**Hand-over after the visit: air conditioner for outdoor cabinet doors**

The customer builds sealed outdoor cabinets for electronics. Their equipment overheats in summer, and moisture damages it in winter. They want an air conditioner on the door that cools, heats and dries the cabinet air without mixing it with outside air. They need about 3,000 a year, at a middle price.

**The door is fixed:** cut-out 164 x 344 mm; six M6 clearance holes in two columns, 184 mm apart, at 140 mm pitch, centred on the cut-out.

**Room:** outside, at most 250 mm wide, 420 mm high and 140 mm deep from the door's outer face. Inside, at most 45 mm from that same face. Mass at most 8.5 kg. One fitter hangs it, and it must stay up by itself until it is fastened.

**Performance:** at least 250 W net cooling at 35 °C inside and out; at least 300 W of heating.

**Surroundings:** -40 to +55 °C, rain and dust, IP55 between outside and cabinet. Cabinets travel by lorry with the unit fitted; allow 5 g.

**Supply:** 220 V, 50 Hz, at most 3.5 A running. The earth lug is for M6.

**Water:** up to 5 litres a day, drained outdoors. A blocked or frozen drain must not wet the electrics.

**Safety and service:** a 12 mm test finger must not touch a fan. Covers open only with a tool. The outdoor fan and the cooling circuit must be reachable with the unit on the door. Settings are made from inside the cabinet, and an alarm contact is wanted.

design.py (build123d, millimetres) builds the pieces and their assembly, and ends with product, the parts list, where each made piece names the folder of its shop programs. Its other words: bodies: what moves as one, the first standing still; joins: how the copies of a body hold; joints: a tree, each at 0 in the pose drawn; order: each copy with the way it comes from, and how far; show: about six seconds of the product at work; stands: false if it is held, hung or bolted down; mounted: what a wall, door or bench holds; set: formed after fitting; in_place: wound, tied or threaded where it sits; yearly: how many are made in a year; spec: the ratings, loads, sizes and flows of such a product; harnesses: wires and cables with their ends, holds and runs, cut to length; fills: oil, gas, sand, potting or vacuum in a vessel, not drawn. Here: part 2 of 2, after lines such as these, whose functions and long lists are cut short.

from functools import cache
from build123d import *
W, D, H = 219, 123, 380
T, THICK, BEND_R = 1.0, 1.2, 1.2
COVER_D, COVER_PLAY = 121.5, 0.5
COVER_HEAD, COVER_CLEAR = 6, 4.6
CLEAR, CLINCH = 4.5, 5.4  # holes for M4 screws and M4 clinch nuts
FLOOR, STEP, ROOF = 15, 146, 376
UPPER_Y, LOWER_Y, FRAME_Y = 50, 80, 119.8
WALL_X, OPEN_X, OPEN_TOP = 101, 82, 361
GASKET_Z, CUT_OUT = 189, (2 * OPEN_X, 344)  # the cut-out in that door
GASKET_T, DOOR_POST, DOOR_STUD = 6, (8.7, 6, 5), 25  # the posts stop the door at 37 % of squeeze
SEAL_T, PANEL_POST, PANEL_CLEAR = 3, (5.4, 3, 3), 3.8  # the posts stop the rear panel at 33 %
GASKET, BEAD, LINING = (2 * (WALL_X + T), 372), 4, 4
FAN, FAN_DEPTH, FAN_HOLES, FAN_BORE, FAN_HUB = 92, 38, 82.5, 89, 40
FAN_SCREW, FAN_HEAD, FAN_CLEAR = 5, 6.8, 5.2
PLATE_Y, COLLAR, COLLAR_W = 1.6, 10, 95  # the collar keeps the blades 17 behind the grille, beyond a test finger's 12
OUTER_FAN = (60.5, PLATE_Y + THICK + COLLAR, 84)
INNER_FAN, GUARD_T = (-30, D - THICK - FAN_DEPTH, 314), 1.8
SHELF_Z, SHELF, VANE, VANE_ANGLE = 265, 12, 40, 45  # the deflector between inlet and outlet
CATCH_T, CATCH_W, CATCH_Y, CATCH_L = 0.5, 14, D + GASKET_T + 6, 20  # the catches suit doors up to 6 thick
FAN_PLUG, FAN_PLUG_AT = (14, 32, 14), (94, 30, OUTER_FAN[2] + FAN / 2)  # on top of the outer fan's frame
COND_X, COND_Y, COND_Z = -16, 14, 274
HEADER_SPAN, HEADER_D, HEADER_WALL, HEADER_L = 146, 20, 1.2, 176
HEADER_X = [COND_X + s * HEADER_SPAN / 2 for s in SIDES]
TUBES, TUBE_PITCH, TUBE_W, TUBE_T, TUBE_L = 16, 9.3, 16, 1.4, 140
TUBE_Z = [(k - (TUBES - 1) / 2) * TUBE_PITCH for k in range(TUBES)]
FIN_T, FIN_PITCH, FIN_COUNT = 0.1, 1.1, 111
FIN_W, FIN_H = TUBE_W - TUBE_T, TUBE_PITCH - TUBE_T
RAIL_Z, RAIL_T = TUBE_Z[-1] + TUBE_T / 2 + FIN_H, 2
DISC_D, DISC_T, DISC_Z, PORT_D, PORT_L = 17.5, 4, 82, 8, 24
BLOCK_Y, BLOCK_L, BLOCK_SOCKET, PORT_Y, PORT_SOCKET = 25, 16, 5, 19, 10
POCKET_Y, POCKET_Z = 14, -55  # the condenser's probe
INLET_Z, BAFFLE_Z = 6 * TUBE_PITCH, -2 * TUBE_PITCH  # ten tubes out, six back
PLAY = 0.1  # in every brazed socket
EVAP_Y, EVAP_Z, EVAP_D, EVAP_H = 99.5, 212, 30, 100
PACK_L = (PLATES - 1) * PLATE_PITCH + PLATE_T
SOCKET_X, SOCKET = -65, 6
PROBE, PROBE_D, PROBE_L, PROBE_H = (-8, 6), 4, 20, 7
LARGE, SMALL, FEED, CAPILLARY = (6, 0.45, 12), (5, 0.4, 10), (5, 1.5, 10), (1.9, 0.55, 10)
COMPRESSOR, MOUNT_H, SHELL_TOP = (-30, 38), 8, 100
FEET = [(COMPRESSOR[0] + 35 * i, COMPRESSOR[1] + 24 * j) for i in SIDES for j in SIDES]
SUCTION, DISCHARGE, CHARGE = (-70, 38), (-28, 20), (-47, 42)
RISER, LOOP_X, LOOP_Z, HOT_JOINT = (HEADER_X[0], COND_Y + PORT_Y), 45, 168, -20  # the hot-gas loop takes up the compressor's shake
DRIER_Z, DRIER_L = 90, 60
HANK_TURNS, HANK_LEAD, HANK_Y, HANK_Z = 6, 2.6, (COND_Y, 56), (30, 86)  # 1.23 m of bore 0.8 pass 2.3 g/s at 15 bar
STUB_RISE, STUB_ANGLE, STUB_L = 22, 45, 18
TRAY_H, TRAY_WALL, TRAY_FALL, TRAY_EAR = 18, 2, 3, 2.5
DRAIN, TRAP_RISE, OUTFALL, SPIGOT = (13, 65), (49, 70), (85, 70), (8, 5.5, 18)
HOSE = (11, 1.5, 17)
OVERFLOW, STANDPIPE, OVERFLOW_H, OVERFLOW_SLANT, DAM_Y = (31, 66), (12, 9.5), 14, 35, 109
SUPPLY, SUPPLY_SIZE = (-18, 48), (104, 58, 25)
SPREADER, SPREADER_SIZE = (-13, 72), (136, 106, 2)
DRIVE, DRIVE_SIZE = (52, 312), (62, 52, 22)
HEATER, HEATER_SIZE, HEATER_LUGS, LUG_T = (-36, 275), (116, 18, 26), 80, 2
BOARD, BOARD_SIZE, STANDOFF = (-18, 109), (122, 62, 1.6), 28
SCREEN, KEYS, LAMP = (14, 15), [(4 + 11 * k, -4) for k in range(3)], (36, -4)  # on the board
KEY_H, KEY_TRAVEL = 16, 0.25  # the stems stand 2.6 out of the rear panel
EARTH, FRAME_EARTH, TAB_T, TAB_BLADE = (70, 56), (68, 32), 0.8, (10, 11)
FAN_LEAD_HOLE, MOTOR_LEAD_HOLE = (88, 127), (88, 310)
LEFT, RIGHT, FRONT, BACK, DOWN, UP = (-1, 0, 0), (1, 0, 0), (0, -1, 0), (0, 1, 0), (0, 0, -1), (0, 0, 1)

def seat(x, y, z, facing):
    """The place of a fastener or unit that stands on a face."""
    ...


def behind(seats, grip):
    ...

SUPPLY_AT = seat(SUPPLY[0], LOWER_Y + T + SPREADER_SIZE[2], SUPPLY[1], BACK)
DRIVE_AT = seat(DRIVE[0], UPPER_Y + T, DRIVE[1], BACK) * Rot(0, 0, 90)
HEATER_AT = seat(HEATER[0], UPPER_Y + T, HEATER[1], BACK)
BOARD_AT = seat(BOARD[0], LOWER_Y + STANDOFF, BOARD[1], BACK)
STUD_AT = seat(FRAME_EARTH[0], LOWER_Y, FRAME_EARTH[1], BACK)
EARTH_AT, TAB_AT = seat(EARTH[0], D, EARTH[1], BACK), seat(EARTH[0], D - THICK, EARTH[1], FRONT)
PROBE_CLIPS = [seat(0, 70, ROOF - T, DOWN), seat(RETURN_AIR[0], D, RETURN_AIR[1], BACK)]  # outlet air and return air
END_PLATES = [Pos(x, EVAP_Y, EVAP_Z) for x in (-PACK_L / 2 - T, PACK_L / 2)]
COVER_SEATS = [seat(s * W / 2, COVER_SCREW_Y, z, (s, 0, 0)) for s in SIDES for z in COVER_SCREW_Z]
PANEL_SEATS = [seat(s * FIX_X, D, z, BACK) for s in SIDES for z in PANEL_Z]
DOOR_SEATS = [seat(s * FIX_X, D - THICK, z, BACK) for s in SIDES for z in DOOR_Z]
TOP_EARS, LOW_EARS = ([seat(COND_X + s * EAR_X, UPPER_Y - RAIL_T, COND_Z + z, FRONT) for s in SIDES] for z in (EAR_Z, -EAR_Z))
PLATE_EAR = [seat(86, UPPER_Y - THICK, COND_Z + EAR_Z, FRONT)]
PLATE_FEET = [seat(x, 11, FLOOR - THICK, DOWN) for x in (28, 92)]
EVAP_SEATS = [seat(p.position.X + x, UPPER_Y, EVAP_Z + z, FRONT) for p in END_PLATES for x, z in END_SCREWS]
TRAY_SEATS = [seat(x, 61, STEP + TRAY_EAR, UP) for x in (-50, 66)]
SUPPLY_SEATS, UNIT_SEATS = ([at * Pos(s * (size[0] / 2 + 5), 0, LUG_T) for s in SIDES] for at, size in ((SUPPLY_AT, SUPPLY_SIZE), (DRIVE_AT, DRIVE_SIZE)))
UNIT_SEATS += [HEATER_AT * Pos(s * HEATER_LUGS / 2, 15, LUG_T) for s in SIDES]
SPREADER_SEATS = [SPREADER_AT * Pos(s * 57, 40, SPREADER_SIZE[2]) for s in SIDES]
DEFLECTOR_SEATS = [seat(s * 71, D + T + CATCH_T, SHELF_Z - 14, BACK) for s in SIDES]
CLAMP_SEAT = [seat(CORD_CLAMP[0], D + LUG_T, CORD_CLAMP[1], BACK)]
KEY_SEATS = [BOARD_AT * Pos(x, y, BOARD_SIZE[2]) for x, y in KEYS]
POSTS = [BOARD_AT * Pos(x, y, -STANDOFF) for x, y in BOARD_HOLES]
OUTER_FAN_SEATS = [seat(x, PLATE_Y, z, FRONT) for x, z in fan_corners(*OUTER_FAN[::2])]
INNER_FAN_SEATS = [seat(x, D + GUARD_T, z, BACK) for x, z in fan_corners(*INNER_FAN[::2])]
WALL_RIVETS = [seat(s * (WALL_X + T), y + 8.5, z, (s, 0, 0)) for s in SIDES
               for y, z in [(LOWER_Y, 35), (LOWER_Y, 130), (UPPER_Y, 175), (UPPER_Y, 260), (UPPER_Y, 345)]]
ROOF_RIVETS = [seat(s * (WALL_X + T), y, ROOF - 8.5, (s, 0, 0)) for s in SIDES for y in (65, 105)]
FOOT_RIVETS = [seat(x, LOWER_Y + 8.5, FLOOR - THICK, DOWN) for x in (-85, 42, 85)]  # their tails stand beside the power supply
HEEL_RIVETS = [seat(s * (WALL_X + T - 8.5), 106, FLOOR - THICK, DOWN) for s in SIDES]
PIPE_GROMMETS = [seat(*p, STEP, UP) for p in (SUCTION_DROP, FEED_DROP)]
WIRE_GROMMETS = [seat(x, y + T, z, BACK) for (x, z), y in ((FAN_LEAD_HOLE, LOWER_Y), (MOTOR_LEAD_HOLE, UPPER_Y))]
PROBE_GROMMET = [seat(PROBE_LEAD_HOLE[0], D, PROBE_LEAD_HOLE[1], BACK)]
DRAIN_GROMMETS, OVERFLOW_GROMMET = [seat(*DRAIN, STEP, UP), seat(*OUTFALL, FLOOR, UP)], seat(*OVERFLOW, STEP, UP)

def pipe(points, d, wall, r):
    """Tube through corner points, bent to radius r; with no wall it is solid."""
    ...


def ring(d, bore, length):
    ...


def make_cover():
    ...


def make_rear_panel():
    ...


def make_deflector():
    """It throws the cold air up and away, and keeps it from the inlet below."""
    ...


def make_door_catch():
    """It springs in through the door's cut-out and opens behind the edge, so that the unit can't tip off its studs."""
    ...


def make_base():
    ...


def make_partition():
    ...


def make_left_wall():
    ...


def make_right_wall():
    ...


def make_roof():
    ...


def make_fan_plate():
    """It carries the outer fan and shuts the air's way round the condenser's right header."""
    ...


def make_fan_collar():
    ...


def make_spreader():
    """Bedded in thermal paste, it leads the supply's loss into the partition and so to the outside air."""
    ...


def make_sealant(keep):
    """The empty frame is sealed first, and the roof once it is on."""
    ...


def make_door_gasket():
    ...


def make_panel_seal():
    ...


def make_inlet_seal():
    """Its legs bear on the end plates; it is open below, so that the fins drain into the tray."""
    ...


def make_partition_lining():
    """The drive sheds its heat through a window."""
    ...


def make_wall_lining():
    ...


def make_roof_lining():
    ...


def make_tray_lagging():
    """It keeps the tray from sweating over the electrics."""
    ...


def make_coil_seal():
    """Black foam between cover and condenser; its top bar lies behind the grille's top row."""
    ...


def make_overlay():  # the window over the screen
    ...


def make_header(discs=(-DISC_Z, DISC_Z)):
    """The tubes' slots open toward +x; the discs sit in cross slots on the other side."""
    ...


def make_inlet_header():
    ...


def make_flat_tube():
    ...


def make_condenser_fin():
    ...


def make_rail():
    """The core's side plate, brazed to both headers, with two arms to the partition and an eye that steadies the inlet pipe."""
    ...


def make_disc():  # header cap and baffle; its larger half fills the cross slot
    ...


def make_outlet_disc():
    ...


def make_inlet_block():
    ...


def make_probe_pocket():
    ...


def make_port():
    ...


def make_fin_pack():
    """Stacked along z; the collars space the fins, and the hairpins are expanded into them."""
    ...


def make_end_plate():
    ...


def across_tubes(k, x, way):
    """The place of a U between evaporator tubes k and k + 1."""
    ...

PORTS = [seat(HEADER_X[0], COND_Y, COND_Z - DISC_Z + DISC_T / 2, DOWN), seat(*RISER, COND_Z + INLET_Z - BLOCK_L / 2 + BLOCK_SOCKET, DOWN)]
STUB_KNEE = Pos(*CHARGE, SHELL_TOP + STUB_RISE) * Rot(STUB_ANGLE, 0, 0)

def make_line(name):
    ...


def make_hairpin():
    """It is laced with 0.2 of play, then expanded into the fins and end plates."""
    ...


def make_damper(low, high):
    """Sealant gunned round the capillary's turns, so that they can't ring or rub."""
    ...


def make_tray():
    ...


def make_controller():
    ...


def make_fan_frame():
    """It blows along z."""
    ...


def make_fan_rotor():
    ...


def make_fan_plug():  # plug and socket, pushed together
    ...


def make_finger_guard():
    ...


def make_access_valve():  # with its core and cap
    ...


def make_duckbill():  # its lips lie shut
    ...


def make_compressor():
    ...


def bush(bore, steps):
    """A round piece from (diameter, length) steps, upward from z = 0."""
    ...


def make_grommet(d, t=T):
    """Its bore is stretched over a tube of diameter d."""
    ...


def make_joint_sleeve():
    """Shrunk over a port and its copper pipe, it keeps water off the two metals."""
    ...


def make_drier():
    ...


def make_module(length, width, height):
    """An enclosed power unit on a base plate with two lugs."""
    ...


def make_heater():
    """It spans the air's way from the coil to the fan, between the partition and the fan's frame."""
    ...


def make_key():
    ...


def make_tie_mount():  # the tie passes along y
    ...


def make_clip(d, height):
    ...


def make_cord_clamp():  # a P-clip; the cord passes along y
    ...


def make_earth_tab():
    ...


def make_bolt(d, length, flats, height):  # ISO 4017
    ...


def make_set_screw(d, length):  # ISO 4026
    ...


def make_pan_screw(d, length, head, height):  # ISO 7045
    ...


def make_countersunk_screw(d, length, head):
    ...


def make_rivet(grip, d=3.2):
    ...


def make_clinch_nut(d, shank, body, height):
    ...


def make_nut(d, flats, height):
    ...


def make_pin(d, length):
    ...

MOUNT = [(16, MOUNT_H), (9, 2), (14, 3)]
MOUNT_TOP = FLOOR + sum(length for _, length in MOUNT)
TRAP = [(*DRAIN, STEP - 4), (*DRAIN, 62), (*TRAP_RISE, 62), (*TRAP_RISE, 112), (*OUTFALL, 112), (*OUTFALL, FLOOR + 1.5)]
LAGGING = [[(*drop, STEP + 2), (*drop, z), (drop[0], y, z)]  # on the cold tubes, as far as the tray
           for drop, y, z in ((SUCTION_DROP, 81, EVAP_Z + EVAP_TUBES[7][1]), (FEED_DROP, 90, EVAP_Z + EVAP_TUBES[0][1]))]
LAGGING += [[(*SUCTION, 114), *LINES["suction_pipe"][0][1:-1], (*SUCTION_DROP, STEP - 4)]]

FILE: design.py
TIES = {  # the face of each tie mount, the way that it looks, the way of its wires, and what it sticks to
    "mains": ((63, LOWER_Y + T, 88), BACK, UP, "Partition-1"),
    "p1": ((77, LOWER_Y + T, 92), BACK, UP, "Partition-1"),
    "p2": ((WALL_X, 73, 195), LEFT, UP, "Right wall-1"),
    "p3": ((WALL_X, 73, 265), LEFT, UP, "Right wall-1"),
    "h1": ((WALL_X, 92, 175), LEFT, UP, "Right wall-1"),
    "h2": ((WALL_X, 92, 235), LEFT, UP, "Right wall-1"),
    "s1": ((27, SUPPLY_AT.position.Y + SUPPLY_SIZE[2], 44), BACK, RIGHT, "Power supply-1"),
    "s2": ((WALL_X, 107, 95), LEFT, UP, "Right wall-1"),
    "s3": ((WALL_X, 107, 170), LEFT, UP, "Right wall-1"),
    "s4": ((WALL_X, 107, 275), LEFT, UP, "Right wall-1"),
    "s5": ((60, 80, ROOF - T), DOWN, LEFT, "Roof-1"),
    "o1": ((27, SUPPLY_AT.position.Y + SUPPLY_SIZE[2], 60), BACK, RIGHT, "Power supply-1"),
    "o2": ((90, LOWER_Y + T, 80), BACK, UP, "Partition-1"),
    "m1": ((88, UPPER_Y, 262), FRONT, UP, "Partition-1"),
    "m2": ((20, UPPER_Y, 163), FRONT, RIGHT, "Partition-1"),
    "c1": ((84, UPPER_Y, 160), FRONT, UP, "Partition-1"),
}
CORE = Pos(COND_X, COND_Y, COND_Z)
PROBES = {"coil": seat(PACK_L / 2 - 15, EVAP_Y + PROBE[0], EVAP_Z + PROBE[1], RIGHT),  # the lead leaves along z
          **{name: clip * seat(12, 0, PROBE_H, LEFT) for name, clip in zip(("outlet", "return"), PROBE_CLIPS)},
          "condenser": CORE * seat(HEADER_SPAN / 2, POCKET_Y, POCKET_Z + BLOCK_L / 2, DOWN)}
SCREW_SEATS = TOP_EARS + LOW_EARS + PLATE_EAR + PLATE_FEET + EVAP_SEATS + TRAY_SEATS + UNIT_SEATS + SPREADER_SEATS + DEFLECTOR_SEATS + CLAMP_SEAT
NUT_SEATS = {
    "Rear panel-1": behind(COVER_SEATS, T + COVER_PLAY + THICK) + behind(DEFLECTOR_SEATS, CATCH_T + T + THICK) + behind(CLAMP_SEAT, LUG_T + THICK),
    "Roof-1": behind(TOP_EARS, RAIL_T + 2 * T) + behind(PLATE_EAR, THICK + 2 * T),
    "Fan plate-1": behind(PLATE_FEET, 2 * THICK),
    "End plate-1": behind(EVAP_SEATS[:2], 2 * T),
    "End plate-2": behind(EVAP_SEATS[2:], 2 * T),
    "Partition-1": behind(LOW_EARS, RAIL_T + T) + behind(TRAY_SEATS, TRAY_EAR + T) + behind(UNIT_SEATS, LUG_T + T)
    + behind(SPREADER_SEATS, SPREADER_SIZE[2] + T) + behind(SUPPLY_SEATS, LUG_T + SPREADER_SIZE[2] + T),
}


def copies(piece, places):
    return [place * piece for place in places]


if __name__ == "__main__":
    here, fans = Location(), [seat(*OUTER_FAN, BACK), seat(*INNER_FAN, BACK)]
    fin_z = [z + TUBE_T / 2 for z in [TUBE_Z[0] - TUBE_PITCH] + TUBE_Z]
    left, right = CORE * Pos(-HEADER_SPAN / 2, 0), CORE * Pos(HEADER_SPAN / 2, 0)
    turned = right * Rot(0, 0, 180)
    assembly = Compound(children=[
        here * make_cover(),  # Cover-1
        here * make_rear_panel(),  # Rear panel-1
        here * make_base(),  # Base-1
        here * make_partition(),  # Partition-1
        here * make_left_wall(),  # Left wall-1
        here * make_right_wall(),  # Right wall-1
        here * make_roof(),  # Roof-1
        here * make_sealant(Keep.BOTTOM),  # Sealant-1
        here * make_sealant(Keep.TOP),  # Roof sealant-1
        Plane.XZ.offset(-UPPER_Y).location * make_partition_lining(),  # Partition lining-1
        *copies(make_wall_lining(), [Plane.YZ.offset(x).location for x in (-WALL_X - T - LINING, WALL_X + T)]),  # Wall lining
        Pos(0, 0, ROOF - T - LINING) * make_roof_lining(),  # Roof lining-1
        here * make_deflector(),  # Deflector-1
        *copies(make_door_catch(), [Pos(0, 0, SHELF_Z - 14) * Rot(0, turn, 0) for turn in (0, 180)]),  # Door catch
        here * make_spreader(),  # Heat spreader-1
        fans[0] * Pos(0, 0, -COLLAR) * make_fan_collar(),  # Fan collar-1
        seat(INNER_FAN[0], D, INNER_FAN[2], BACK) * make_finger_guard(),  # Finger guard-1
        here * make_fan_plate(),  # Fan plate-1
        seat(0, D, GASKET_Z, BACK) * make_door_gasket(),  # Door gasket-1
        seat(0, D - THICK - SEAL_T, GASKET_Z, BACK) * make_panel_seal(),  # Panel seal-1
        seat(0, D - THICK - 10, EVAP_Z, BACK) * make_inlet_seal(),  # Inlet seal-1
        Pos(COND_X, T + 5, COND_Z) * Rot(90, 0, 0) * make_coil_seal(),  # Coil seal-1
        BOARD_AT * Pos(*SCREEN, D - LOWER_Y - STANDOFF) * make_overlay(),  # Overlay-1
        left * make_inlet_header(),  # Inlet header-1
        turned * make_header(),  # Header-1
        *copies(make_flat_tube(), [CORE * Pos(0, 0, z) for z in TUBE_Z]),  # Flat tube
        *copies(make_condenser_fin(), [CORE * Pos(-(FIN_COUNT - 1) * FIN_PITCH / 2, -FIN_W / 2, z) for z in fin_z]),  # Condenser fin
        *copies(make_rail(), [CORE * Rot(0, 180, 0), CORE]),  # Rail
        *copies(make_disc(), [at * Pos(0, 0, z) for at, z in ((left, BAFFLE_Z), (left, DISC_Z), (turned, DISC_Z), (turned, -DISC_Z))]),  # Disc
        left * Pos(0, 0, -DISC_Z) * make_outlet_disc(),  # Outlet disc-1
        *copies(make_port(), PORTS),  # Port
        *copies(make_joint_sleeve(), [port * Pos(0, 0, PORT_L / 2) for port in PORTS]),  # Joint sleeve
        right * Pos(0, 0, POCKET_Z) * make_probe_pocket(),  # Probe pocket-1
        left * Pos(0, 0, INLET_Z) * make_inlet_block(),  # Inlet block-1
        seat(-PACK_L / 2, EVAP_Y, EVAP_Z, RIGHT) * make_fin_pack(),  # Fin pack-1
        *copies(make_end_plate(), END_PLATES),  # End plate
        *copies(make_hairpin(), [across_tubes(k, SOCKET_X, RIGHT) for k in (0, 2, 4, 6)]),  # Hairpin
        *copies(make_line("return_bend"), [across_tubes(k, SOCKET_X + SOCKET, LEFT) for k in (1, 3, 5)]),  # Return bend
        here * make_line("feed_tube"),  # Feed tube-1
        here * make_line("suction_tail"),  # Suction tail-1
        here * make_line("suction_pipe"),  # Suction pipe-1
        here * make_line("discharge_pipe"),  # Discharge pipe-1
        here * make_line("inlet_elbow"),  # Inlet elbow-1
        here * make_line("liquid_pipe"),  # Liquid pipe-1
        here * make_line("capillary"),  # Capillary-1
        here * make_damper(FLOOR, HANK_Z[0] + 4),  # Lower damper-1
        here * make_damper(HANK_Z[1] - 4, HANK_Z[1] + 4),  # Upper damper-1
        here * make_line("charging_stub"),  # Charging stub-1
        STUB_KNEE * Pos(0, 0, STUB_L - SOCKET) * make_access_valve(),  # Access valve-1
        Pos(HEADER_X[0], COND_Y, DRIER_Z) * make_drier(),  # Filter drier-1
        here * pipe(LAGGING[0], SMALL[0] + 6, 3 - PLAY / 2, SMALL[2]),  # Tail lagging-1
        here * pipe(LAGGING[1], FEED[0] + 6, 3 - PLAY / 2, FEED[2]),  # Feed lagging-1
        here * pipe(LAGGING[2], LARGE[0] + 6, 3 - PLAY / 2, LARGE[2]),  # Suction lagging-1
        here * make_compressor(),  # Compressor-1
        *copies(bush(6, MOUNT), [Pos(*p, FLOOR) for p in FEET]),  # Rubber mount
        *copies(ring(6, 4.2, MOUNT_TOP - FLOOR), [Pos(*p, FLOOR) for p in FEET]),  # Mount sleeve
        *copies(ring(12, 4.3, 1), [Pos(*p, MOUNT_TOP) for p in FEET]),  # Mount washer
        *copies(make_nut(4, 7, 5), [Pos(*p, MOUNT_TOP + 1) for p in FEET]),  # Mount nut
        *copies(make_pin(4, 22), [Pos(*p, FLOOR - THICK) for p in FEET]),  # Mount stud
        here * make_tray(),  # Tray-1
        here * make_tray_lagging(),  # Tray lagging-1
        seat(*OVERFLOW, STEP - SPIGOT[2] + 10, DOWN) * make_duckbill(),  # Overflow valve-1
        here * pipe(TRAP, *HOSE),  # Drain hose-1
        *copies(ring(HOSE[0] + 1.2, HOSE[0], 5), [Pos(*DRAIN, STEP - 13), Pos(*OUTFALL, FLOOR + 5)]),  # Hose clip
        seat(TRAP_RISE[0], LOWER_Y, 87, FRONT) * Rot(0, 0, 90) * make_clip(HOSE[0], LOWER_Y - TRAP_RISE[1]),  # Trap clip-1
        Pos(*OUTFALL, 0.5) * bush(SPIGOT[1], [(8, 10), (12, 2), (8, 16)]),  # Drain nipple-1
        *copies(make_grommet(SMALL[0]), PIPE_GROMMETS + WIRE_GROMMETS + PROBE_GROMMET),  # Grommet
        seat(*RISER, COND_Z - RAIL_Z, UP) * make_grommet(SMALL[0], RAIL_T),  # Rail grommet-1
        *copies(make_grommet(SPIGOT[0]), DRAIN_GROMMETS),  # Drain grommet
        OVERFLOW_GROMMET * make_grommet(STANDPIPE[0]),  # Overflow grommet-1
        *copies(make_fan_frame(), fans),  # Fan
        *copies(make_fan_rotor(), fans),  # Fan rotor
        Pos(*FAN_PLUG_AT) * make_fan_plug(),  # Fan plug-1
        HEATER_AT * make_heater(),  # Heater-1
        SUPPLY_AT * make_module(*SUPPLY_SIZE),  # Power supply-1
        DRIVE_AT * make_module(*DRIVE_SIZE),  # Compressor drive-1
        BOARD_AT * make_controller(),  # Controller-1
        *copies(make_key(), KEY_SEATS),  # Key
        *copies(make_pin(3.5, KEY_H - 1), [s * Pos(0, 0, 1) for s in KEY_SEATS]),  # Key stem
        *copies(ring(4.2, 3, STANDOFF), POSTS),  # Standoff
        *copies(make_pan_screw(3, 6, 5.6, 2.4), [p * Pos(0, 0, STANDOFF + BOARD_SIZE[2]) for p in POSTS]),  # Board screw
        *copies(make_pin(PROBE_D, PROBE_L), PROBES.values()),  # Thermistor
        *copies(make_clip(PROBE_D, PROBE_H), PROBE_CLIPS),  # Probe clip
        *copies(make_tie_mount(), [Plane(at, x_dir=way, z_dir=looks).location for at, looks, way, _ in TIES.values()]),  # Tie mount
        TAB_AT * Pos(0, 0, TAB_T) * make_bolt(6, 20, 10, 4),  # Earth stud-1
        EARTH_AT * ring(11, 6.4, 0.7),  # Toothed washer-1
        *copies(make_nut(6, 10, 5.2), [EARTH_AT * Pos(0, 0, z) for z in (0.7, 7.5)]),  # Earth nut
        EARTH_AT * Pos(0, 0, 5.9) * ring(12, 6.4, 1.6),  # Earth washer-1
        STUD_AT * make_pin(4, 12),  # Frame stud-1
        STUD_AT * Pos(0, 0, T) * ring(8, 4.3, 0.5),  # Frame washer-1
        STUD_AT * Pos(0, 0, T + 0.5) * make_nut(4, 7, 3.2),  # Frame nut-1
        CLAMP_SEAT[0] * Pos(0, 0, -LUG_T) * make_cord_clamp(),  # Cord clamp-1
        *copies(make_pan_screw(4, 6, 8, 3.1), SCREW_SEATS),  # Screw
        *copies(make_pan_screw(4, 8, 8, 3.1), SUPPLY_SEATS),  # Supply screw
        *copies(make_pan_screw(3, 6, 5.6, 2.4), PANEL_SEATS),  # Panel screw
        *copies(make_countersunk_screw(4, 6, COVER_HEAD), COVER_SEATS),  # Cover screw
        *copies(make_countersunk_screw(FAN_SCREW, 20, FAN_HEAD), OUTER_FAN_SEATS),  # Fan screw
        *copies(make_pan_screw(FAN_SCREW, 12, 9, 3), INNER_FAN_SEATS),  # Guard screw
        *copies(make_clinch_nut(4, CLINCH, 7.9, 2), sum(NUT_SEATS.values(), [])),  # Clinch nut
        *copies(ring(*PANEL_POST), [s * Pos(0, 0, FRAME_Y - T - D) for s in PANEL_SEATS]),  # Panel post
        *copies(ring(*DOOR_POST), DOOR_SEATS),  # Door post
        *copies(make_set_screw(6, DOOR_STUD), [s * Pos(0, 0, DOOR_STUD) for s in DOOR_SEATS]),  # Door stud
        TAB_AT * make_earth_tab(),  # Earth tab-1
        *copies(make_rivet(2 * T), WALL_RIVETS + ROOF_RIVETS),  # Rivet
        *copies(make_rivet(T + THICK), FOOT_RIVETS + HEEL_RIVETS),  # Base rivet
    ])


def each(name, first, last=None):
    return [f"{name}-{k}" for k in (range(first, last + 1) if last else range(1, first + 1))]


def made(material, finish, *names):
    return {n: {"folder": n.lower().replace(" ", "_"), "material": material, "finish": finish} for n in names}


def bought(name, material, finish, **more):
    return {"bought": name, "material": material, "finish": finish, **more}


def put(names, way, travel=30):
    return {"put": [names] if isinstance(names, str) else names, "from": way, "travel": travel}


def joined(how, first, *others):
    return [[first, other, how] for other in others]


def screws(seats):
    return [f"Screw-{SCREW_SEATS.index(s) + 1}" for s in seats]


NUT_HOSTS = [host for host, seats in NUT_SEATS.items() for _ in seats]


def nuts(host):
    return [f"Clinch nut-{k + 1}" for k, name in enumerate(NUT_HOSTS) if name == host]


TIE_MOUNTS = dict(zip(TIES, each("Tie mount", len(TIES))))


def ties_facing(way):
    return [TIE_MOUNTS[name] for name, tie in TIES.items() if tie[1] == way]


def tied(**bundles):
    """The holds on the named tie mounts, for bundles of these diameters."""
    return {n: {"tie": TIE_MOUNTS[n], "at": Vector(TIES[n][0]) + Vector(TIES[n][1]) * (3.6 + d / 2), "along": TIES[n][2]} for n, d in bundles.items()}


def plug(ref, **more):
    return {"board": "Controller-1", "ref": ref, **more}


def end(on, by, at, out, row=UP, **more):
    return {"on": on, "by": by, "at": at, "out": out, "row": row, **more}


def lead(a, b, nets, amps=0.01):
    return [[net, f"{a}.{k}", f"{b}.{k}", f"AWG24 {colour}", amps] for k, (net, colour) in enumerate(zip(nets.split(), ("black", "red", "blue", "yellow")), 1)]


def probe_lead(name):
    tail = PROBES[name] * Pos(0, 0, PROBE_L)
    return end(f"Thermistor-{list(PROBES).index(name) + 1}", "lead", tail.position, Plane(tail).z_dir, Plane(tail).x_dir, pitch=1.5)


SUPPLY_END, DRIVE_FACE = (SUPPLY[0] + SUPPLY_SIZE[0] / 2, LOWER_Y + 18), UPPER_Y + T + DRIVE_SIZE[2]
HARNESSES = [
    {"name": "Mains", "after": "Tie mount-1",
     "ends": {"ctl": plug("J2"), "psu": end("Power supply-1", "ferrule", (*SUPPLY_END, 27), RIGHT, DOWN, pitch=6)},
     "holds": tied(mains=5.4),
     "runs": [{"via": ["ctl", 55, "mains", 78, "psu"], "cover": "sleeve"}],
     "wires": [["L", "ctl.4", "psu.2", "0.75 mm2 brown", 1.4], ["N", "ctl.1", "psu.1", "0.75 mm2 blue", 1.4]]},
    {"name": "Earth", "after": "Tie mount-1",
     "ends": {"psu": end("Power supply-1", "ferrule", (*SUPPLY_END, 36), RIGHT),
              "stud": end("Frame stud-1", "ring M4", (STUD_AT * Pos(0, 0, T + 0.5)).position, UP, BACK),
              "panel": end("Earth tab-1", "spade 6.3", (TAB_AT * Pos(TAB_BLADE[0], 0, TAB_BLADE[1])).position, FRONT)},
     "runs": [["stud", 46, "psu"], ["stud", 90, (78, 90, 72), "panel"]],
     "wires": [["PE", "panel.1", "stud.1", "1 mm2 green-yellow"], ["PE", "stud.1", "psu.1", "0.75 mm2 green-yellow"]]},
    {"name": "Power", "after": "Tie mount-1",
     "ends": {"psu": end("Power supply-1", "ferrule", (*SUPPLY_END, 63), RIGHT, pitch=6),
              "drive": end("Compressor drive-1", "ferrule", (69, DRIVE_FACE, 287), BACK, RIGHT, pitch=6)},
     "holds": tied(p1=6, p2=6, p3=6),
     "runs": [["psu", 56, "p1", 115, (88, 85, 150), "p2", 73, "p3", 55, "drive"]],
     "wires": [["GND", "psu.1", "drive.1", "1.5 mm2 black", 9], ["+24V", "psu.2", "drive.2", "1.5 mm2 red", 9]]},
    {"name": "Heater", "after": "Tie mount-1",
     "ends": {"ctl": plug("J3", keyed="red housing"), "heater": end("Heater-1", "spade 4.8", (HEATER[0] + HEATER_SIZE[0] / 2, 65, 270), RIGHT, BACK, pitch=9)},
     "holds": tied(h1=5.5, h2=5.5),
     "runs": [{"via": ["ctl", 110, "h1", 63, "h2", 90, "heater"], "cover": "sleeve"}],
     "wires": [["L_HEAT", "ctl.1", "heater.1", "0.75 mm2 brown", 1.6], ["N", "ctl.3", "heater.2", "0.75 mm2 blue", 1.6]]},
    {"name": "Motor", "after": "Tie mount-1",
     "ends": {"drive": end("Compressor drive-1", "ferrule", (52, DRIVE_FACE, 294), BACK, RIGHT, pitch=5),
              "motor": end("Compressor-1", "lead", (COMPRESSOR[0] + 8, COMPRESSOR[1] + 4, SHELL_TOP + 12), UP, RIGHT, pitch=4)},
     "holds": tied(m1=4.9, m2=4.9),
     "runs": [{"via": ["drive", 145, (70, 92, 306), (88, 70, 310), (88, 46, 310), (88, 32, 295), "m1"], "cover": "shrink"},
              ["m1", 150, (70, 42, 185), "m2", 80, "motor"]],
     "wires": [[phase, f"drive.{k}", f"motor.{k}", f"0.75 mm2 {colour}", 5] for k, (phase, colour) in enumerate(zip("UVW", ("red", "white", "black")), 1)]},
    {"name": "Control", "after": "Tie mount-1",  # the inner fan's short lead is left out, and its plug drawn at the frame
     "ends": {"in": plug("J4"), "fan2": plug("J6", keyed="red housing"), "speed": plug("J7", keyed="blue housing"),
              "ntc1": plug("J8", keyed="white housing"), "ntc2": plug("J9", keyed="yellow housing"), "ntc3": plug("J11", keyed="black housing"),
              "psu": end("Power supply-1", "ferrule", (*SUPPLY_END, 48), RIGHT, pitch=6),
              "inner": end("Fan-2", "JST XH 3", (INNER_FAN[0] + FAN / 2, 108, 320), RIGHT),
              "drive": end("Compressor drive-1", "JST XH 3", (35, DRIVE_FACE, 290), BACK, RIGHT),
              **{name: probe_lead(name) for name in ("coil", "outlet", "return")}},
     "holds": tied(s1=6.3, s2=5.8, s3=5.8, s4=4.8, s5=2.8),
     "runs": [["in", 110, "s1"], ["fan2", 55, "s1"], ["speed", 65, "s1"], ["ntc1", 75, "s1"], ["ntc2", 85, "s1"], ["ntc3", 92, "s1"], ["psu", 35, "s1"],
              ["s1", 100, "s2", 77, "s3", 107, "s4", 125, "s5", 56, "outlet"], ["s3", 70, "coil"],
              ["s3", 110, (80, 100, 200), (74, 112, 188), (74, 128, 188), (76, 134, 200), "return"], ["s4", 105, "inner"], ["s4", 85, "drive"]],
     "wires": [["24V_IN", "psu.2", "in.1", "AWG22 red", 1.4], ["GND", "psu.1", "in.2", "AWG22 black", 1.4],
               *lead("fan2", "inner", "GND +24V FAN2", 0.65), *lead("speed", "drive", "GND FAULT SPEED"),
               *lead("ntc1", "coil", "GND COIL"), *lead("ntc2", "outlet", "GND OUTLET"), *lead("ntc3", "return", "GND RETURN")]},
    # Leads pass the partition's grommets in adhesive-lined shrink tube, which blocks water, and get their housings inside.
    # The outer fan's short lead is left out; it ends in the rainproof plug on the fan's frame.
    {"name": "Outdoor", "after": "Tie mount-1",
     "ends": {"fan1": plug("J5", fitted_in_place=True), "ntc4": plug("J12", keyed="red housing", fitted_in_place=True), "condenser": probe_lead("condenser"),
              "outer": end("Fan plug-1", "lead", (FAN_PLUG_AT[0], FAN_PLUG_AT[1] + FAN_PLUG[1] / 2, FAN_PLUG_AT[2] + FAN_PLUG[2] / 2), BACK, RIGHT, pitch=1.5)},
     "holds": {**tied(o1=4.2, o2=4.7, c1=2.8), "fork": {"at": (FAN_LEAD_HOLE[0], LOWER_Y - 8, FAN_LEAD_HOLE[1]), "along": FRONT}},
     "runs": [["fan1", 32, "o1"], ["ntc4", 98, "o1"], ["o1", 95, (58, 108, 68), (86, 96, 60), "o2"],
              {"via": ["o2", 68, (89, 97, 115), (88, 84, 127), "fork"], "cover": "shrink"}, ["fork", 31, "outer"],
              ["fork", 50, (86, 55, 138), "c1", 65, "condenser"]],
     "wires": lead("fan1", "outer", "GND +24V FAN1 TACHO", 0.65) + lead("ntc4", "condenser", "GND CONDENSER")},
]

STEEL, ALUMINIUM, CLAD = "galvanised steel DX51D", "aluminium 3003-H14", "aluminium 3003 brazing sheet"
STAINLESS = {"finish": "stainless steel", "material": "stainless steel 304"}
FAN_NAME = "axial fan 92 x 92 x 38, 24 V 15 W, IP55"
product = {
    "name": "Enclosure air conditioner",
    "yearly": 3000,
    "pieces": {
        **made(STEEL, "#d9dbd5 paint", "Cover", "Fan plate"),
        **made(STEEL, "zinc steel", "Rear panel", "Base", "Partition", "Left wall", "Right wall", "Roof", "End plate", "Deflector"),
        **made("foam", "black foam", "Door gasket", "Panel seal", "Inlet seal", "Coil seal",  # soft self-adhesive closed-cell EPDM
               "Partition lining", "Wall lining", "Roof lining"),
        **made("stainless steel 304", "stainless steel", "Door catch"),  # half-hard strip
        **made("PC", "clear", "Overlay"),
        **made(CLAD, "aluminium", "Condenser fin", "Rail", "Disc", "Outlet disc"),
        **made(ALUMINIUM, "aluminium", "Header", "Inlet header", "Inlet block", "Probe pocket", "Port", "Fin pack"),
        **made("aluminium 5052-H32", "aluminium", "Heat spreader"),
        "Hairpin": {"folder": "hairpin", "material": "copper", "finish": "copper", "set": True},
        **made("copper", "copper", "Return bend", "Feed tube", "Suction tail", "Suction pipe", "Discharge pipe",
               "Inlet elbow", "Liquid pipe", "Capillary", "Charging stub"),
        **made("ABS V0", "black plastic", "Tray"),
        **made("PA6-GF30", "black plastic", "Fan collar"),
        **made("FR4", "green", "Controller"),
        "Compressor": bought("miniature rotary compressor R134a 24 V 200 W with accumulator and thermal cut-out", "steel", "black paint", grams=900),
        "Flat tube": bought("multiport aluminium tube 16 x 1.4 x 140", ALUMINIUM, "aluminium"),
        "Filter drier": bought("copper filter drier 16 x 60", "copper", "copper", grams=18),
        **{f"{tube} lagging": bought("self-adhesive foam insulation tape 3 thick", "foam", "black foam") for tube in ("Tail", "Feed", "Suction")},
        "Tray lagging": bought("self-adhesive foam insulation tape 4 thick", "foam", "black foam"),
        **{n: bought("neutral-cure silicone sealant", "silicone", "grey plastic") for n in ("Sealant", "Roof sealant", "Lower damper", "Upper damper")},
        "Joint sleeve": bought("adhesive-lined polyolefin heat-shrink tube 18/4.5, 125 C", "rubber EPDM", "black plastic"),
        "Access valve": bought("brazing access valve 1/4 SAE for 6 mm tube, with core and sealing cap", "brass CW617N", "brass", grams=16),
        "Overflow valve": bought("duckbill drain valve for 12 mm spigot", "rubber EPDM", "black rubber"),
        "Finger guard": bought("wire finger guard 92 x 92", "steel", "zinc steel"),
        "Cord clamp": bought("nylon P-clip 8 mm", "PA6", "black plastic"),
        "Trap clip": bought("self-adhesive clip 11 mm", "PA6", "white plastic"),
        "Probe clip": bought("self-adhesive clip 4 mm", "PA6", "white plastic"),
        "Tie mount": bought("self-adhesive cable tie mount 12 x 12", "PA6", "white plastic"),
        "Rubber mount": bought("compressor mounting grommet 16 x 13", "rubber EPDM", "black rubber"),
        "Mount sleeve": bought("spacer sleeve 6 x 4.2 x 13", "steel", "zinc steel"),
        "Mount washer": bought("large washer ISO 7093 M4", "steel", "zinc steel"),
        "Mount nut": {"bought": "ISO10511 M4"},
        "Mount stud": {"bought": "STUD M4x22"},
        "Drain hose": bought("corrugated PVC hose 11 x 8 with plain cuffs", "PVC", "grey plastic", flexible=True),  # drawn smooth
        "Hose clip": bought("band hose clip 11 x 5", "stainless steel 304", "stainless steel"),  # drawn without its lock
        "Drain nipple": bought("straight hose connector 8 mm", "PP", "white plastic"),  # drawn without its barbs
        "Grommet": bought("rubber grommet 4.5 x 9", "rubber EPDM", "black rubber"),
        "Rail grommet": bought("silicone grommet 4.5 x 9 for 2 mm sheet", "silicone", "black rubber"),
        "Drain grommet": bought("rubber grommet 7.5 x 12", "rubber EPDM", "black rubber"),
        "Overflow grommet": bought("rubber grommet 11.5 x 16", "rubber EPDM", "black rubber"),
        "Fan": bought(FAN_NAME, "PBT-GF30 V0", "black plastic", grams=130),
        "Fan rotor": bought(FAN_NAME, "PBT-GF30 V0", "#1c1c24 plastic", grams=80),
        "Fan plug": bought("rainproof 4-pole plug and socket IP67 with leads and self-adhesive pad", "PA6", "black plastic", grams=8),
        "Heater": bought("insulated PTC air heater 230 V 350 W on PPS feet, with thermostat and thermal fuse", "aluminium", "aluminium", grams=140),
        "Power supply": bought("potted base-plate-cooled power supply 104 x 58 x 25, 230 V to 24 V 300 W, 94 % efficient", "aluminium", "aluminium", grams=280),
        "Compressor drive": bought("enclosed brushless compressor drive 24 V 10 A", "aluminium", "aluminium", grams=100),
        "Thermistor": bought("potted NTC probe 10k, 4 x 20, with leads", "copper", "copper", grams=2),
        **{n: bought("tactile switch 6 x 6 x 16, 50 mA", "PA6", "black plastic") for n in ("Key", "Key stem")},
        "Standoff": {"bought": "STANDOFF M3x28"},
        "Board screw": {"bought": "ISO7045 M3x6"},
        "Earth stud": {"bought": "ISO4017 M6x20"},  # the supply's earth goes under its outer nut, on the cabinet side
        "Toothed washer": bought("toothed washer DIN 6798 M6", "steel", "zinc steel"),
        "Earth nut": {"bought": "ISO4032 M6"},
        "Earth washer": {"bought": "ISO7089 M6"},
        "Frame stud": {"bought": "STUD M4x12"},
        "Frame washer": bought("toothed washer DIN 6798 M4", "steel", "zinc steel"),
        "Frame nut": {"bought": "ISO4032 M4"},
        "Supply screw": {"bought": "ISO7045 M4x8", **STAINLESS},
        "Panel screw": {"bought": "ISO7045 M3x6", **STAINLESS},
        "Screw": {"bought": "ISO7045 M4x6", **STAINLESS},  # with a locking patch
        "Cover screw": bought("small-head countersunk screw M4 x 6", "stainless steel 304", "stainless steel",
                              threads=[{"male": True, "d": 4, "pitch": 0.7, "from": [0, 0, -1], "to": [0, 0, -6]}]),
        **{name: bought(f"{head} self-tapping fan screw 5 x {length}", "stainless steel 304", "stainless steel",
                        threads=[{"male": True, "d": FAN_SCREW, "pitch": -1.6, "from": [0, 0, -1], "to": [0, 0, -length]}])
           for name, head, length in (("Fan screw", "countersunk", 20), ("Guard screw", "pan-head", 12))},
        "Clinch nut": {"bought": "CLINCH M4"},
        "Panel post": bought("self-clinching standoff M3 x 3, barrel 5.4, for 1 mm sheet", "steel", "zinc steel",
                             threads=[{"male": False, "d": 3, "pitch": 0.5, "from": [0, 0, PANEL_POST[2]], "to": [0, 0, 0]}]),
        "Door post": {"bought": "STANDOFF M6x5"},
        "Door stud": {"bought": f"ISO4026 M6x{DOOR_STUD}", **STAINLESS},  # set with thread lock; the unit hangs on them while its nuts are started
        "Earth tab": bought("angled earth tab 6.3 x 0.8 for M6", "brass C260", "tin"),
        # all are closed-end blind rivets, drawn as solid ones
        "Rivet": {"bought": "RIVET 3.2x2"},
        "Base rivet": {"bought": "RIVET 3.2x2.2"},
    },
    "bodies": {"case": ["Base-1"], "outer rotor": ["Fan rotor-1"], "inner rotor": ["Fan rotor-2"],
               **{f"key {k}": [f"Key stem-{k}"] for k in (1, 2, 3)}},
    "joints": [*[{"name": f"{n} fan", "type": "hinge", "on": "case", "moves": f"{n} rotor", "at": at, "axis": BACK}
                 for n, at in (("outer", OUTER_FAN), ("inner", INNER_FAN))],
               *[{"name": f"key {k}", "type": "slide", "on": "case", "moves": f"key {k}", "at": s.position, "axis": FRONT, "range": [0, KEY_TRAVEL]}
                 for k, s in enumerate(KEY_SEATS, 1)]],
    "joins": [
        # nuts, posts and studs are self-clinching: the sheet flows into a groove that is not drawn
        *[[host, f"Clinch nut-{k + 1}", "press"] for k, host in enumerate(NUT_HOSTS)],
        *joined("press", "Left wall-1", *each("Panel post", 4)), *joined("press", "Right wall-1", *each("Panel post", 5, 8)),
        *joined("press", "Rear panel-1", *each("Door post", 6)),
        *joined("press", "Base-1", *each("Mount stud", 4)), *joined("press", "Partition-1", "Frame stud-1", *each("Standoff", 4)),
        # the condenser goes through the furnace as one; fins, rails and discs are clad, slots and saddles take filler paste
        *[j for h in ("Inlet header-1", "Header-1") for j in joined("braze", h, *each("Flat tube", TUBES), *each("Rail", 2))],
        *[j for k in range(1, TUBES + 1) for j in joined("braze", f"Flat tube-{k}", *each("Condenser fin", k, k + 1))],
        ["Rail-1", "Condenser fin-1", "braze"], ["Rail-2", f"Condenser fin-{TUBES + 1}", "braze"], ["Outlet disc-1", "Port-1", "braze"],
        ["Inlet block-1", "Port-2", "braze"], ["Header-1", "Probe pocket-1", "braze"],
        *joined("braze", "Inlet header-1", "Disc-1", "Disc-2", "Outlet disc-1", "Inlet block-1"), *joined("braze", "Header-1", "Disc-3", "Disc-4"),
        # the hairpins are expanded from inside into fins and end plates
        *[j for p in ("Fin pack-1", *each("End plate", 2)) for j in joined("crimp", p, *each("Hairpin", 4))],
        # torch-brazed sockets in the order of the flow, with phosphor-copper, and zinc-aluminium at the condenser
        *[[a, b, "solder"] for run in (
            ["Access valve-1", "Charging stub-1", "Compressor-1", "Discharge pipe-1", "Inlet elbow-1", "Port-2"],
            ["Port-1", "Liquid pipe-1", "Filter drier-1", "Capillary-1", "Feed tube-1", "Hairpin-1", "Return bend-1", "Hairpin-2",
             "Return bend-2", "Hairpin-3", "Return bend-3", "Hairpin-4", "Suction tail-1", "Suction pipe-1", "Compressor-1"])
          for a, b in zip(run, run[1:])],
        *joined("solder", "Controller-1", *each("Key", 3)),
        *joined("glue", "Rear panel-1", "Door gasket-1", "Panel seal-1", "Inlet seal-1", "Overlay-1", "Probe clip-2"),
        ["Cover-1", "Coil seal-1", "glue"], ["Thermistor-1", "End plate-2", "glue"], ["Thermistor-4", "Probe pocket-1", "glue"],
        ["Probe clip-1", "Thermistor-2", "clamp"], ["Probe clip-2", "Thermistor-3", "clamp"],
        *joined("glue", "Roof-1", "Probe clip-1", "Roof lining-1", "Roof sealant-1"), ["Partition-1", "Partition lining-1", "glue"],
        ["Left wall-1", "Wall lining-1", "glue"], ["Right wall-1", "Wall lining-2", "glue"], ["Tray-1", "Tray lagging-1", "glue"],
        *joined("glue", "Joint sleeve-1", "Port-1", "Liquid pipe-1"), *joined("glue", "Joint sleeve-2", "Port-2", "Inlet elbow-1"),
        *joined("glue", "Lower damper-1", "Capillary-1", "Base-1"), ["Upper damper-1", "Capillary-1", "glue"],
        ["Tail lagging-1", "Suction tail-1", "glue"], ["Feed lagging-1", "Feed tube-1", "glue"], ["Suction lagging-1", "Suction pipe-1", "glue"],
        *joined("glue", "Sealant-1", "Base-1", "Partition-1", "Left wall-1", "Right wall-1"), ["Partition-1", "Trap clip-1", "glue"],
        *[[tie[3], TIE_MOUNTS[name], "glue"] for name, tie in TIES.items()],
        *joined("clamp", "Drain hose-1", "Trap clip-1", *each("Hose clip", 2)),
        ["Drain hose-1", "Tray-1", "press"], ["Drain hose-1", "Drain nipple-1", "press"], ["Drain nipple-1", "Drain grommet-2", "press"],
        ["Overflow valve-1", "Tray-1", "press"],
        ["Fan-1", "Fan plug-1", "glue"],
    ],
    "order": [
        {"group": "core", "steps": [
            {"put": ["Inlet header-1"]}, put(["Disc-1", "Disc-2", "Outlet disc-1"], LEFT),
            put(each("Flat tube", TUBES), RIGHT), put("Header-1", RIGHT), put(each("Disc", 3, 4), RIGHT),
            put(each("Condenser fin", TUBES + 1), FRONT), put("Rail-1", DOWN), put("Rail-2", UP),
            put(["Inlet block-1", "Probe pocket-1"], BACK), put(each("Port", 2), DOWN)]},
        # the hot copper joint comes first; the inlet's zinc-aluminium joint lies 200 of pipe from the torch
        {"group": "liquid line", "steps": [{"put": ["Filter drier-1"]}, put("Liquid pipe-1", UP)]},
        {"group": "condenser", "steps": [
            {"put": ["@core"]}, put("Rail grommet-1", DOWN), put("Inlet elbow-1", DOWN, 140), put("@liquid line", DOWN),
            {"put": each("Joint sleeve", 2), "in_place": "threaded"}, put("Thermistor-4", DOWN, 20)]},
        {"group": "evaporator", "steps": [
            {"put": ["Fin pack-1"]},
            *[step for k in (1, 2) for step in (put(f"End plate-{k}", (2 * k - 3, 0, 0)), put(nuts(f"End plate-{k}"), BACK, 8))],
            put(each("Hairpin", 4), RIGHT, 140), put(each("Return bend", 3), LEFT), put("Suction tail-1", LEFT), put("Feed tube-1", LEFT),
            {"put": ["Tail lagging-1", "Feed lagging-1"], "in_place": "wound"}, put("Thermistor-1", RIGHT)]},
        {"group": "partition", "steps": [
            {"put": ["Partition-1"]}, put(nuts("Partition-1")[:2], BACK), put(nuts("Partition-1")[2:4], DOWN), put(nuts("Partition-1")[4:], FRONT),
            put(["Frame stud-1", *each("Standoff", 4)], FRONT, 40), put([*each("Grommet", 2), "Drain grommet-1", "Overflow grommet-1"], UP), put(each("Grommet", 3, 4), BACK),
            put(["Trap clip-1", *ties_facing(FRONT)], FRONT), put([TIE_MOUNTS[n] for n in ("p1", "o2")], BACK)]},
        {"group": "tray", "steps": [{"put": ["Tray-1"]}, put("Tray lagging-1", BACK, 50)]},
        {"group": "left wall", "steps": [{"put": ["Left wall-1"]}, put(each("Panel post", 4), FRONT, 10)]},
        {"group": "right wall", "steps": [{"put": ["Right wall-1"]}, put(each("Panel post", 5, 8), FRONT, 10),
                                          put(ties_facing(LEFT), LEFT)]},
        {"group": "roof", "steps": [{"put": ["Roof-1"]}, put(nuts("Roof-1"), BACK, 10), put(["Roof lining-1", "Probe clip-1", *ties_facing(DOWN)], DOWN),
                                    put("Thermistor-2", RIGHT, 20)]},
        {"group": "compressor", "steps": [{"put": ["Compressor-1"]}, put(["Discharge pipe-1", "Charging stub-1"], UP),
                                          put("Access valve-1", Plane(STUB_KNEE).z_dir),
                                          put(each("Rubber mount", 4), DOWN), put(each("Mount sleeve", 4), DOWN)]},
        {"group": "outer fan", "steps": [{"put": ["Fan plate-1"]}, put(nuts("Fan plate-1"), UP, 10), put("Fan collar-1", BACK),
                                         put(["Fan-1", "Fan rotor-1"], BACK), put("Fan plug-1", UP), put(each("Fan screw", 4), FRONT)]},
        {"group": "rear", "steps": [
            {"put": ["Rear panel-1"]}, put(nuts("Rear panel-1")[:3], RIGHT), put(nuts("Rear panel-1")[3:6], LEFT),
            put([*nuts("Rear panel-1")[6:], *each("Door post", 6), "Earth tab-1"], FRONT), put("Earth stud-1", FRONT),
            put("Toothed washer-1", BACK), put("Earth nut-1", BACK), put("Earth washer-1", BACK), put("Earth nut-2", BACK),
            put(["Panel seal-1", "Inlet seal-1"], FRONT), put(["Fan-2", "Fan rotor-2"], FRONT),
            put(["Overlay-1", "Finger guard-1", "Grommet-5", "Probe clip-2", "Cord clamp-1"], BACK), put(each("Guard screw", 4), BACK),
            put("Door gasket-1", BACK), put("Deflector-1", BACK), put(each("Door catch", 2), BACK), put(screws(DEFLECTOR_SEATS + CLAMP_SEAT), BACK), put("Thermistor-3", RIGHT, 20)]},
        {"group": "controller", "steps": [{"put": ["Controller-1"]}, *[put([f"Key-{k}", f"Key stem-{k}"], BACK) for k in (1, 2, 3)]]},
        {"group": "cover", "steps": [{"put": ["Cover-1"]}, put("Coil seal-1", BACK, 130)]},

        {"put": ["Base-1"]}, put(each("Mount stud", 4), DOWN), put("Drain grommet-2", UP), put("Drain nipple-1", DOWN),
        put("@partition", BACK, 100), put("@left wall", LEFT), put("@right wall", RIGHT),
        put(each("Base rivet", 5), DOWN), put(each("Rivet", 5), LEFT), put(each("Rivet", 6, 10), RIGHT),
        {"put": ["Sealant-1"], "in_place": "poured"},  # gunned and tooled
        put("@tray", UP, 260), put(screws(TRAY_SEATS), UP), put("Overflow valve-1", DOWN),
        {"put": ["@compressor"], "path": [[0, 0, 22], [0, -90, 0]]}, put(each("Mount washer", 4), UP, 12), put(each("Mount nut", 4), UP, 12),
        {"put": ["Suction pipe-1"], "path": [[0, 0, 7], [-70, 0, 0]]},
        put("@evaporator", UP, 320), put(screws(EVAP_SEATS), FRONT, 10),
        put("@roof", UP), put(each("Rivet", 11, 12), LEFT), put(each("Rivet", 13, 14), RIGHT), {"put": ["Roof sealant-1"], "in_place": "poured"},
        {"put": ["Partition lining-1"], "path": [[0, -6, 0], [0, 0, 240]]},
        {"put": ["@condenser"], "path": [[-8, 0, 0], [0, -70, 0]]},
        put(screws(TOP_EARS + LOW_EARS), FRONT, 60),
        {"put": ["Capillary-1"], "path": [[0, 0, -8], [-40, 0, 0]]},  # the circuit is then tested, evacuated and charged through the access valve
        {"put": ["Suction lagging-1"], "in_place": "wound"},
        {"put": ["Lower damper-1", "Upper damper-1"], "in_place": "poured"},
        put("Wall lining-1", LEFT), put("Wall lining-2", RIGHT),
        {"put": ["Drain hose-1"], "in_place": "threaded"}, {"put": each("Hose clip", 2), "in_place": "opened"},
        put("@outer fan", FRONT, 70), put(screws(PLATE_FEET), DOWN), put(screws(PLATE_EAR), FRONT, 60),
        {"put": ["Heater-1"], "path": [[0, 30, 0], [15, 0, 0], [0, 50, 0]]}, put(["Heat spreader-1", "Compressor drive-1"], BACK, 80),
        put("Power supply-1", BACK, 80), put(screws(UNIT_SEATS + SPREADER_SEATS) + each("Supply screw", 2), BACK, 80),
        put("@controller", BACK), put(each("Board screw", 4), BACK), put("Frame washer-1", BACK, 50),
        put([TIE_MOUNTS[n] for n in ("mains", "s1", "o1")], BACK, 60), put("Frame nut-1", BACK, 50),
        put("@rear", BACK, 50), put(each("Panel screw", 8), BACK), put(each("Door stud", 6), BACK),
        put("@cover", FRONT, 130), put(each("Cover screw", 3), LEFT), put(each("Cover screw", 4, 6), RIGHT),
    ],
    "show": [{"move": {"inner fan": 720}, "seconds": 1.5}, {"light": True, "seconds": 0.5},
             {"move": {"outer fan": 2160, "inner fan": 2880}, "seconds": 4, "steady": True}],
    "harnesses": HARNESSES,
    "fills": [{"in": "Inlet header-1", "of": "refrigerant", "litres": 0.08}],  # about 100 g of R134a
    "spec": {"volts": 220, "amps": 2.5, "hz": 50, "watts": 550, "ip": 55, "grams": 7300, "size": [W, 164, H], "hot": {"Heater-1": 160},
             "mates": [["Earth stud-1", "stud M6"], ["Door stud-1", "stud M6"]],
             "loads": [{"in": "Inlet header-1", "bar": 25}],
             "flows": [{"of": "R134a", "bar": 25, "in": (*DISCHARGE, SHELL_TOP + 3), "out": (*SUCTION, SHELL_TOP + 3), "bore": 0.7},
                       {"of": "water", "bar": 0, "in": (*DRAIN, STEP + 2), "out": (*OUTFALL, 3), "bore": 4.5}]},
    "stands": False,
    "mounted": each("Door post", 6) + each("Door stud", 6),  # the cabinet's door, which squeezes the gasket
}
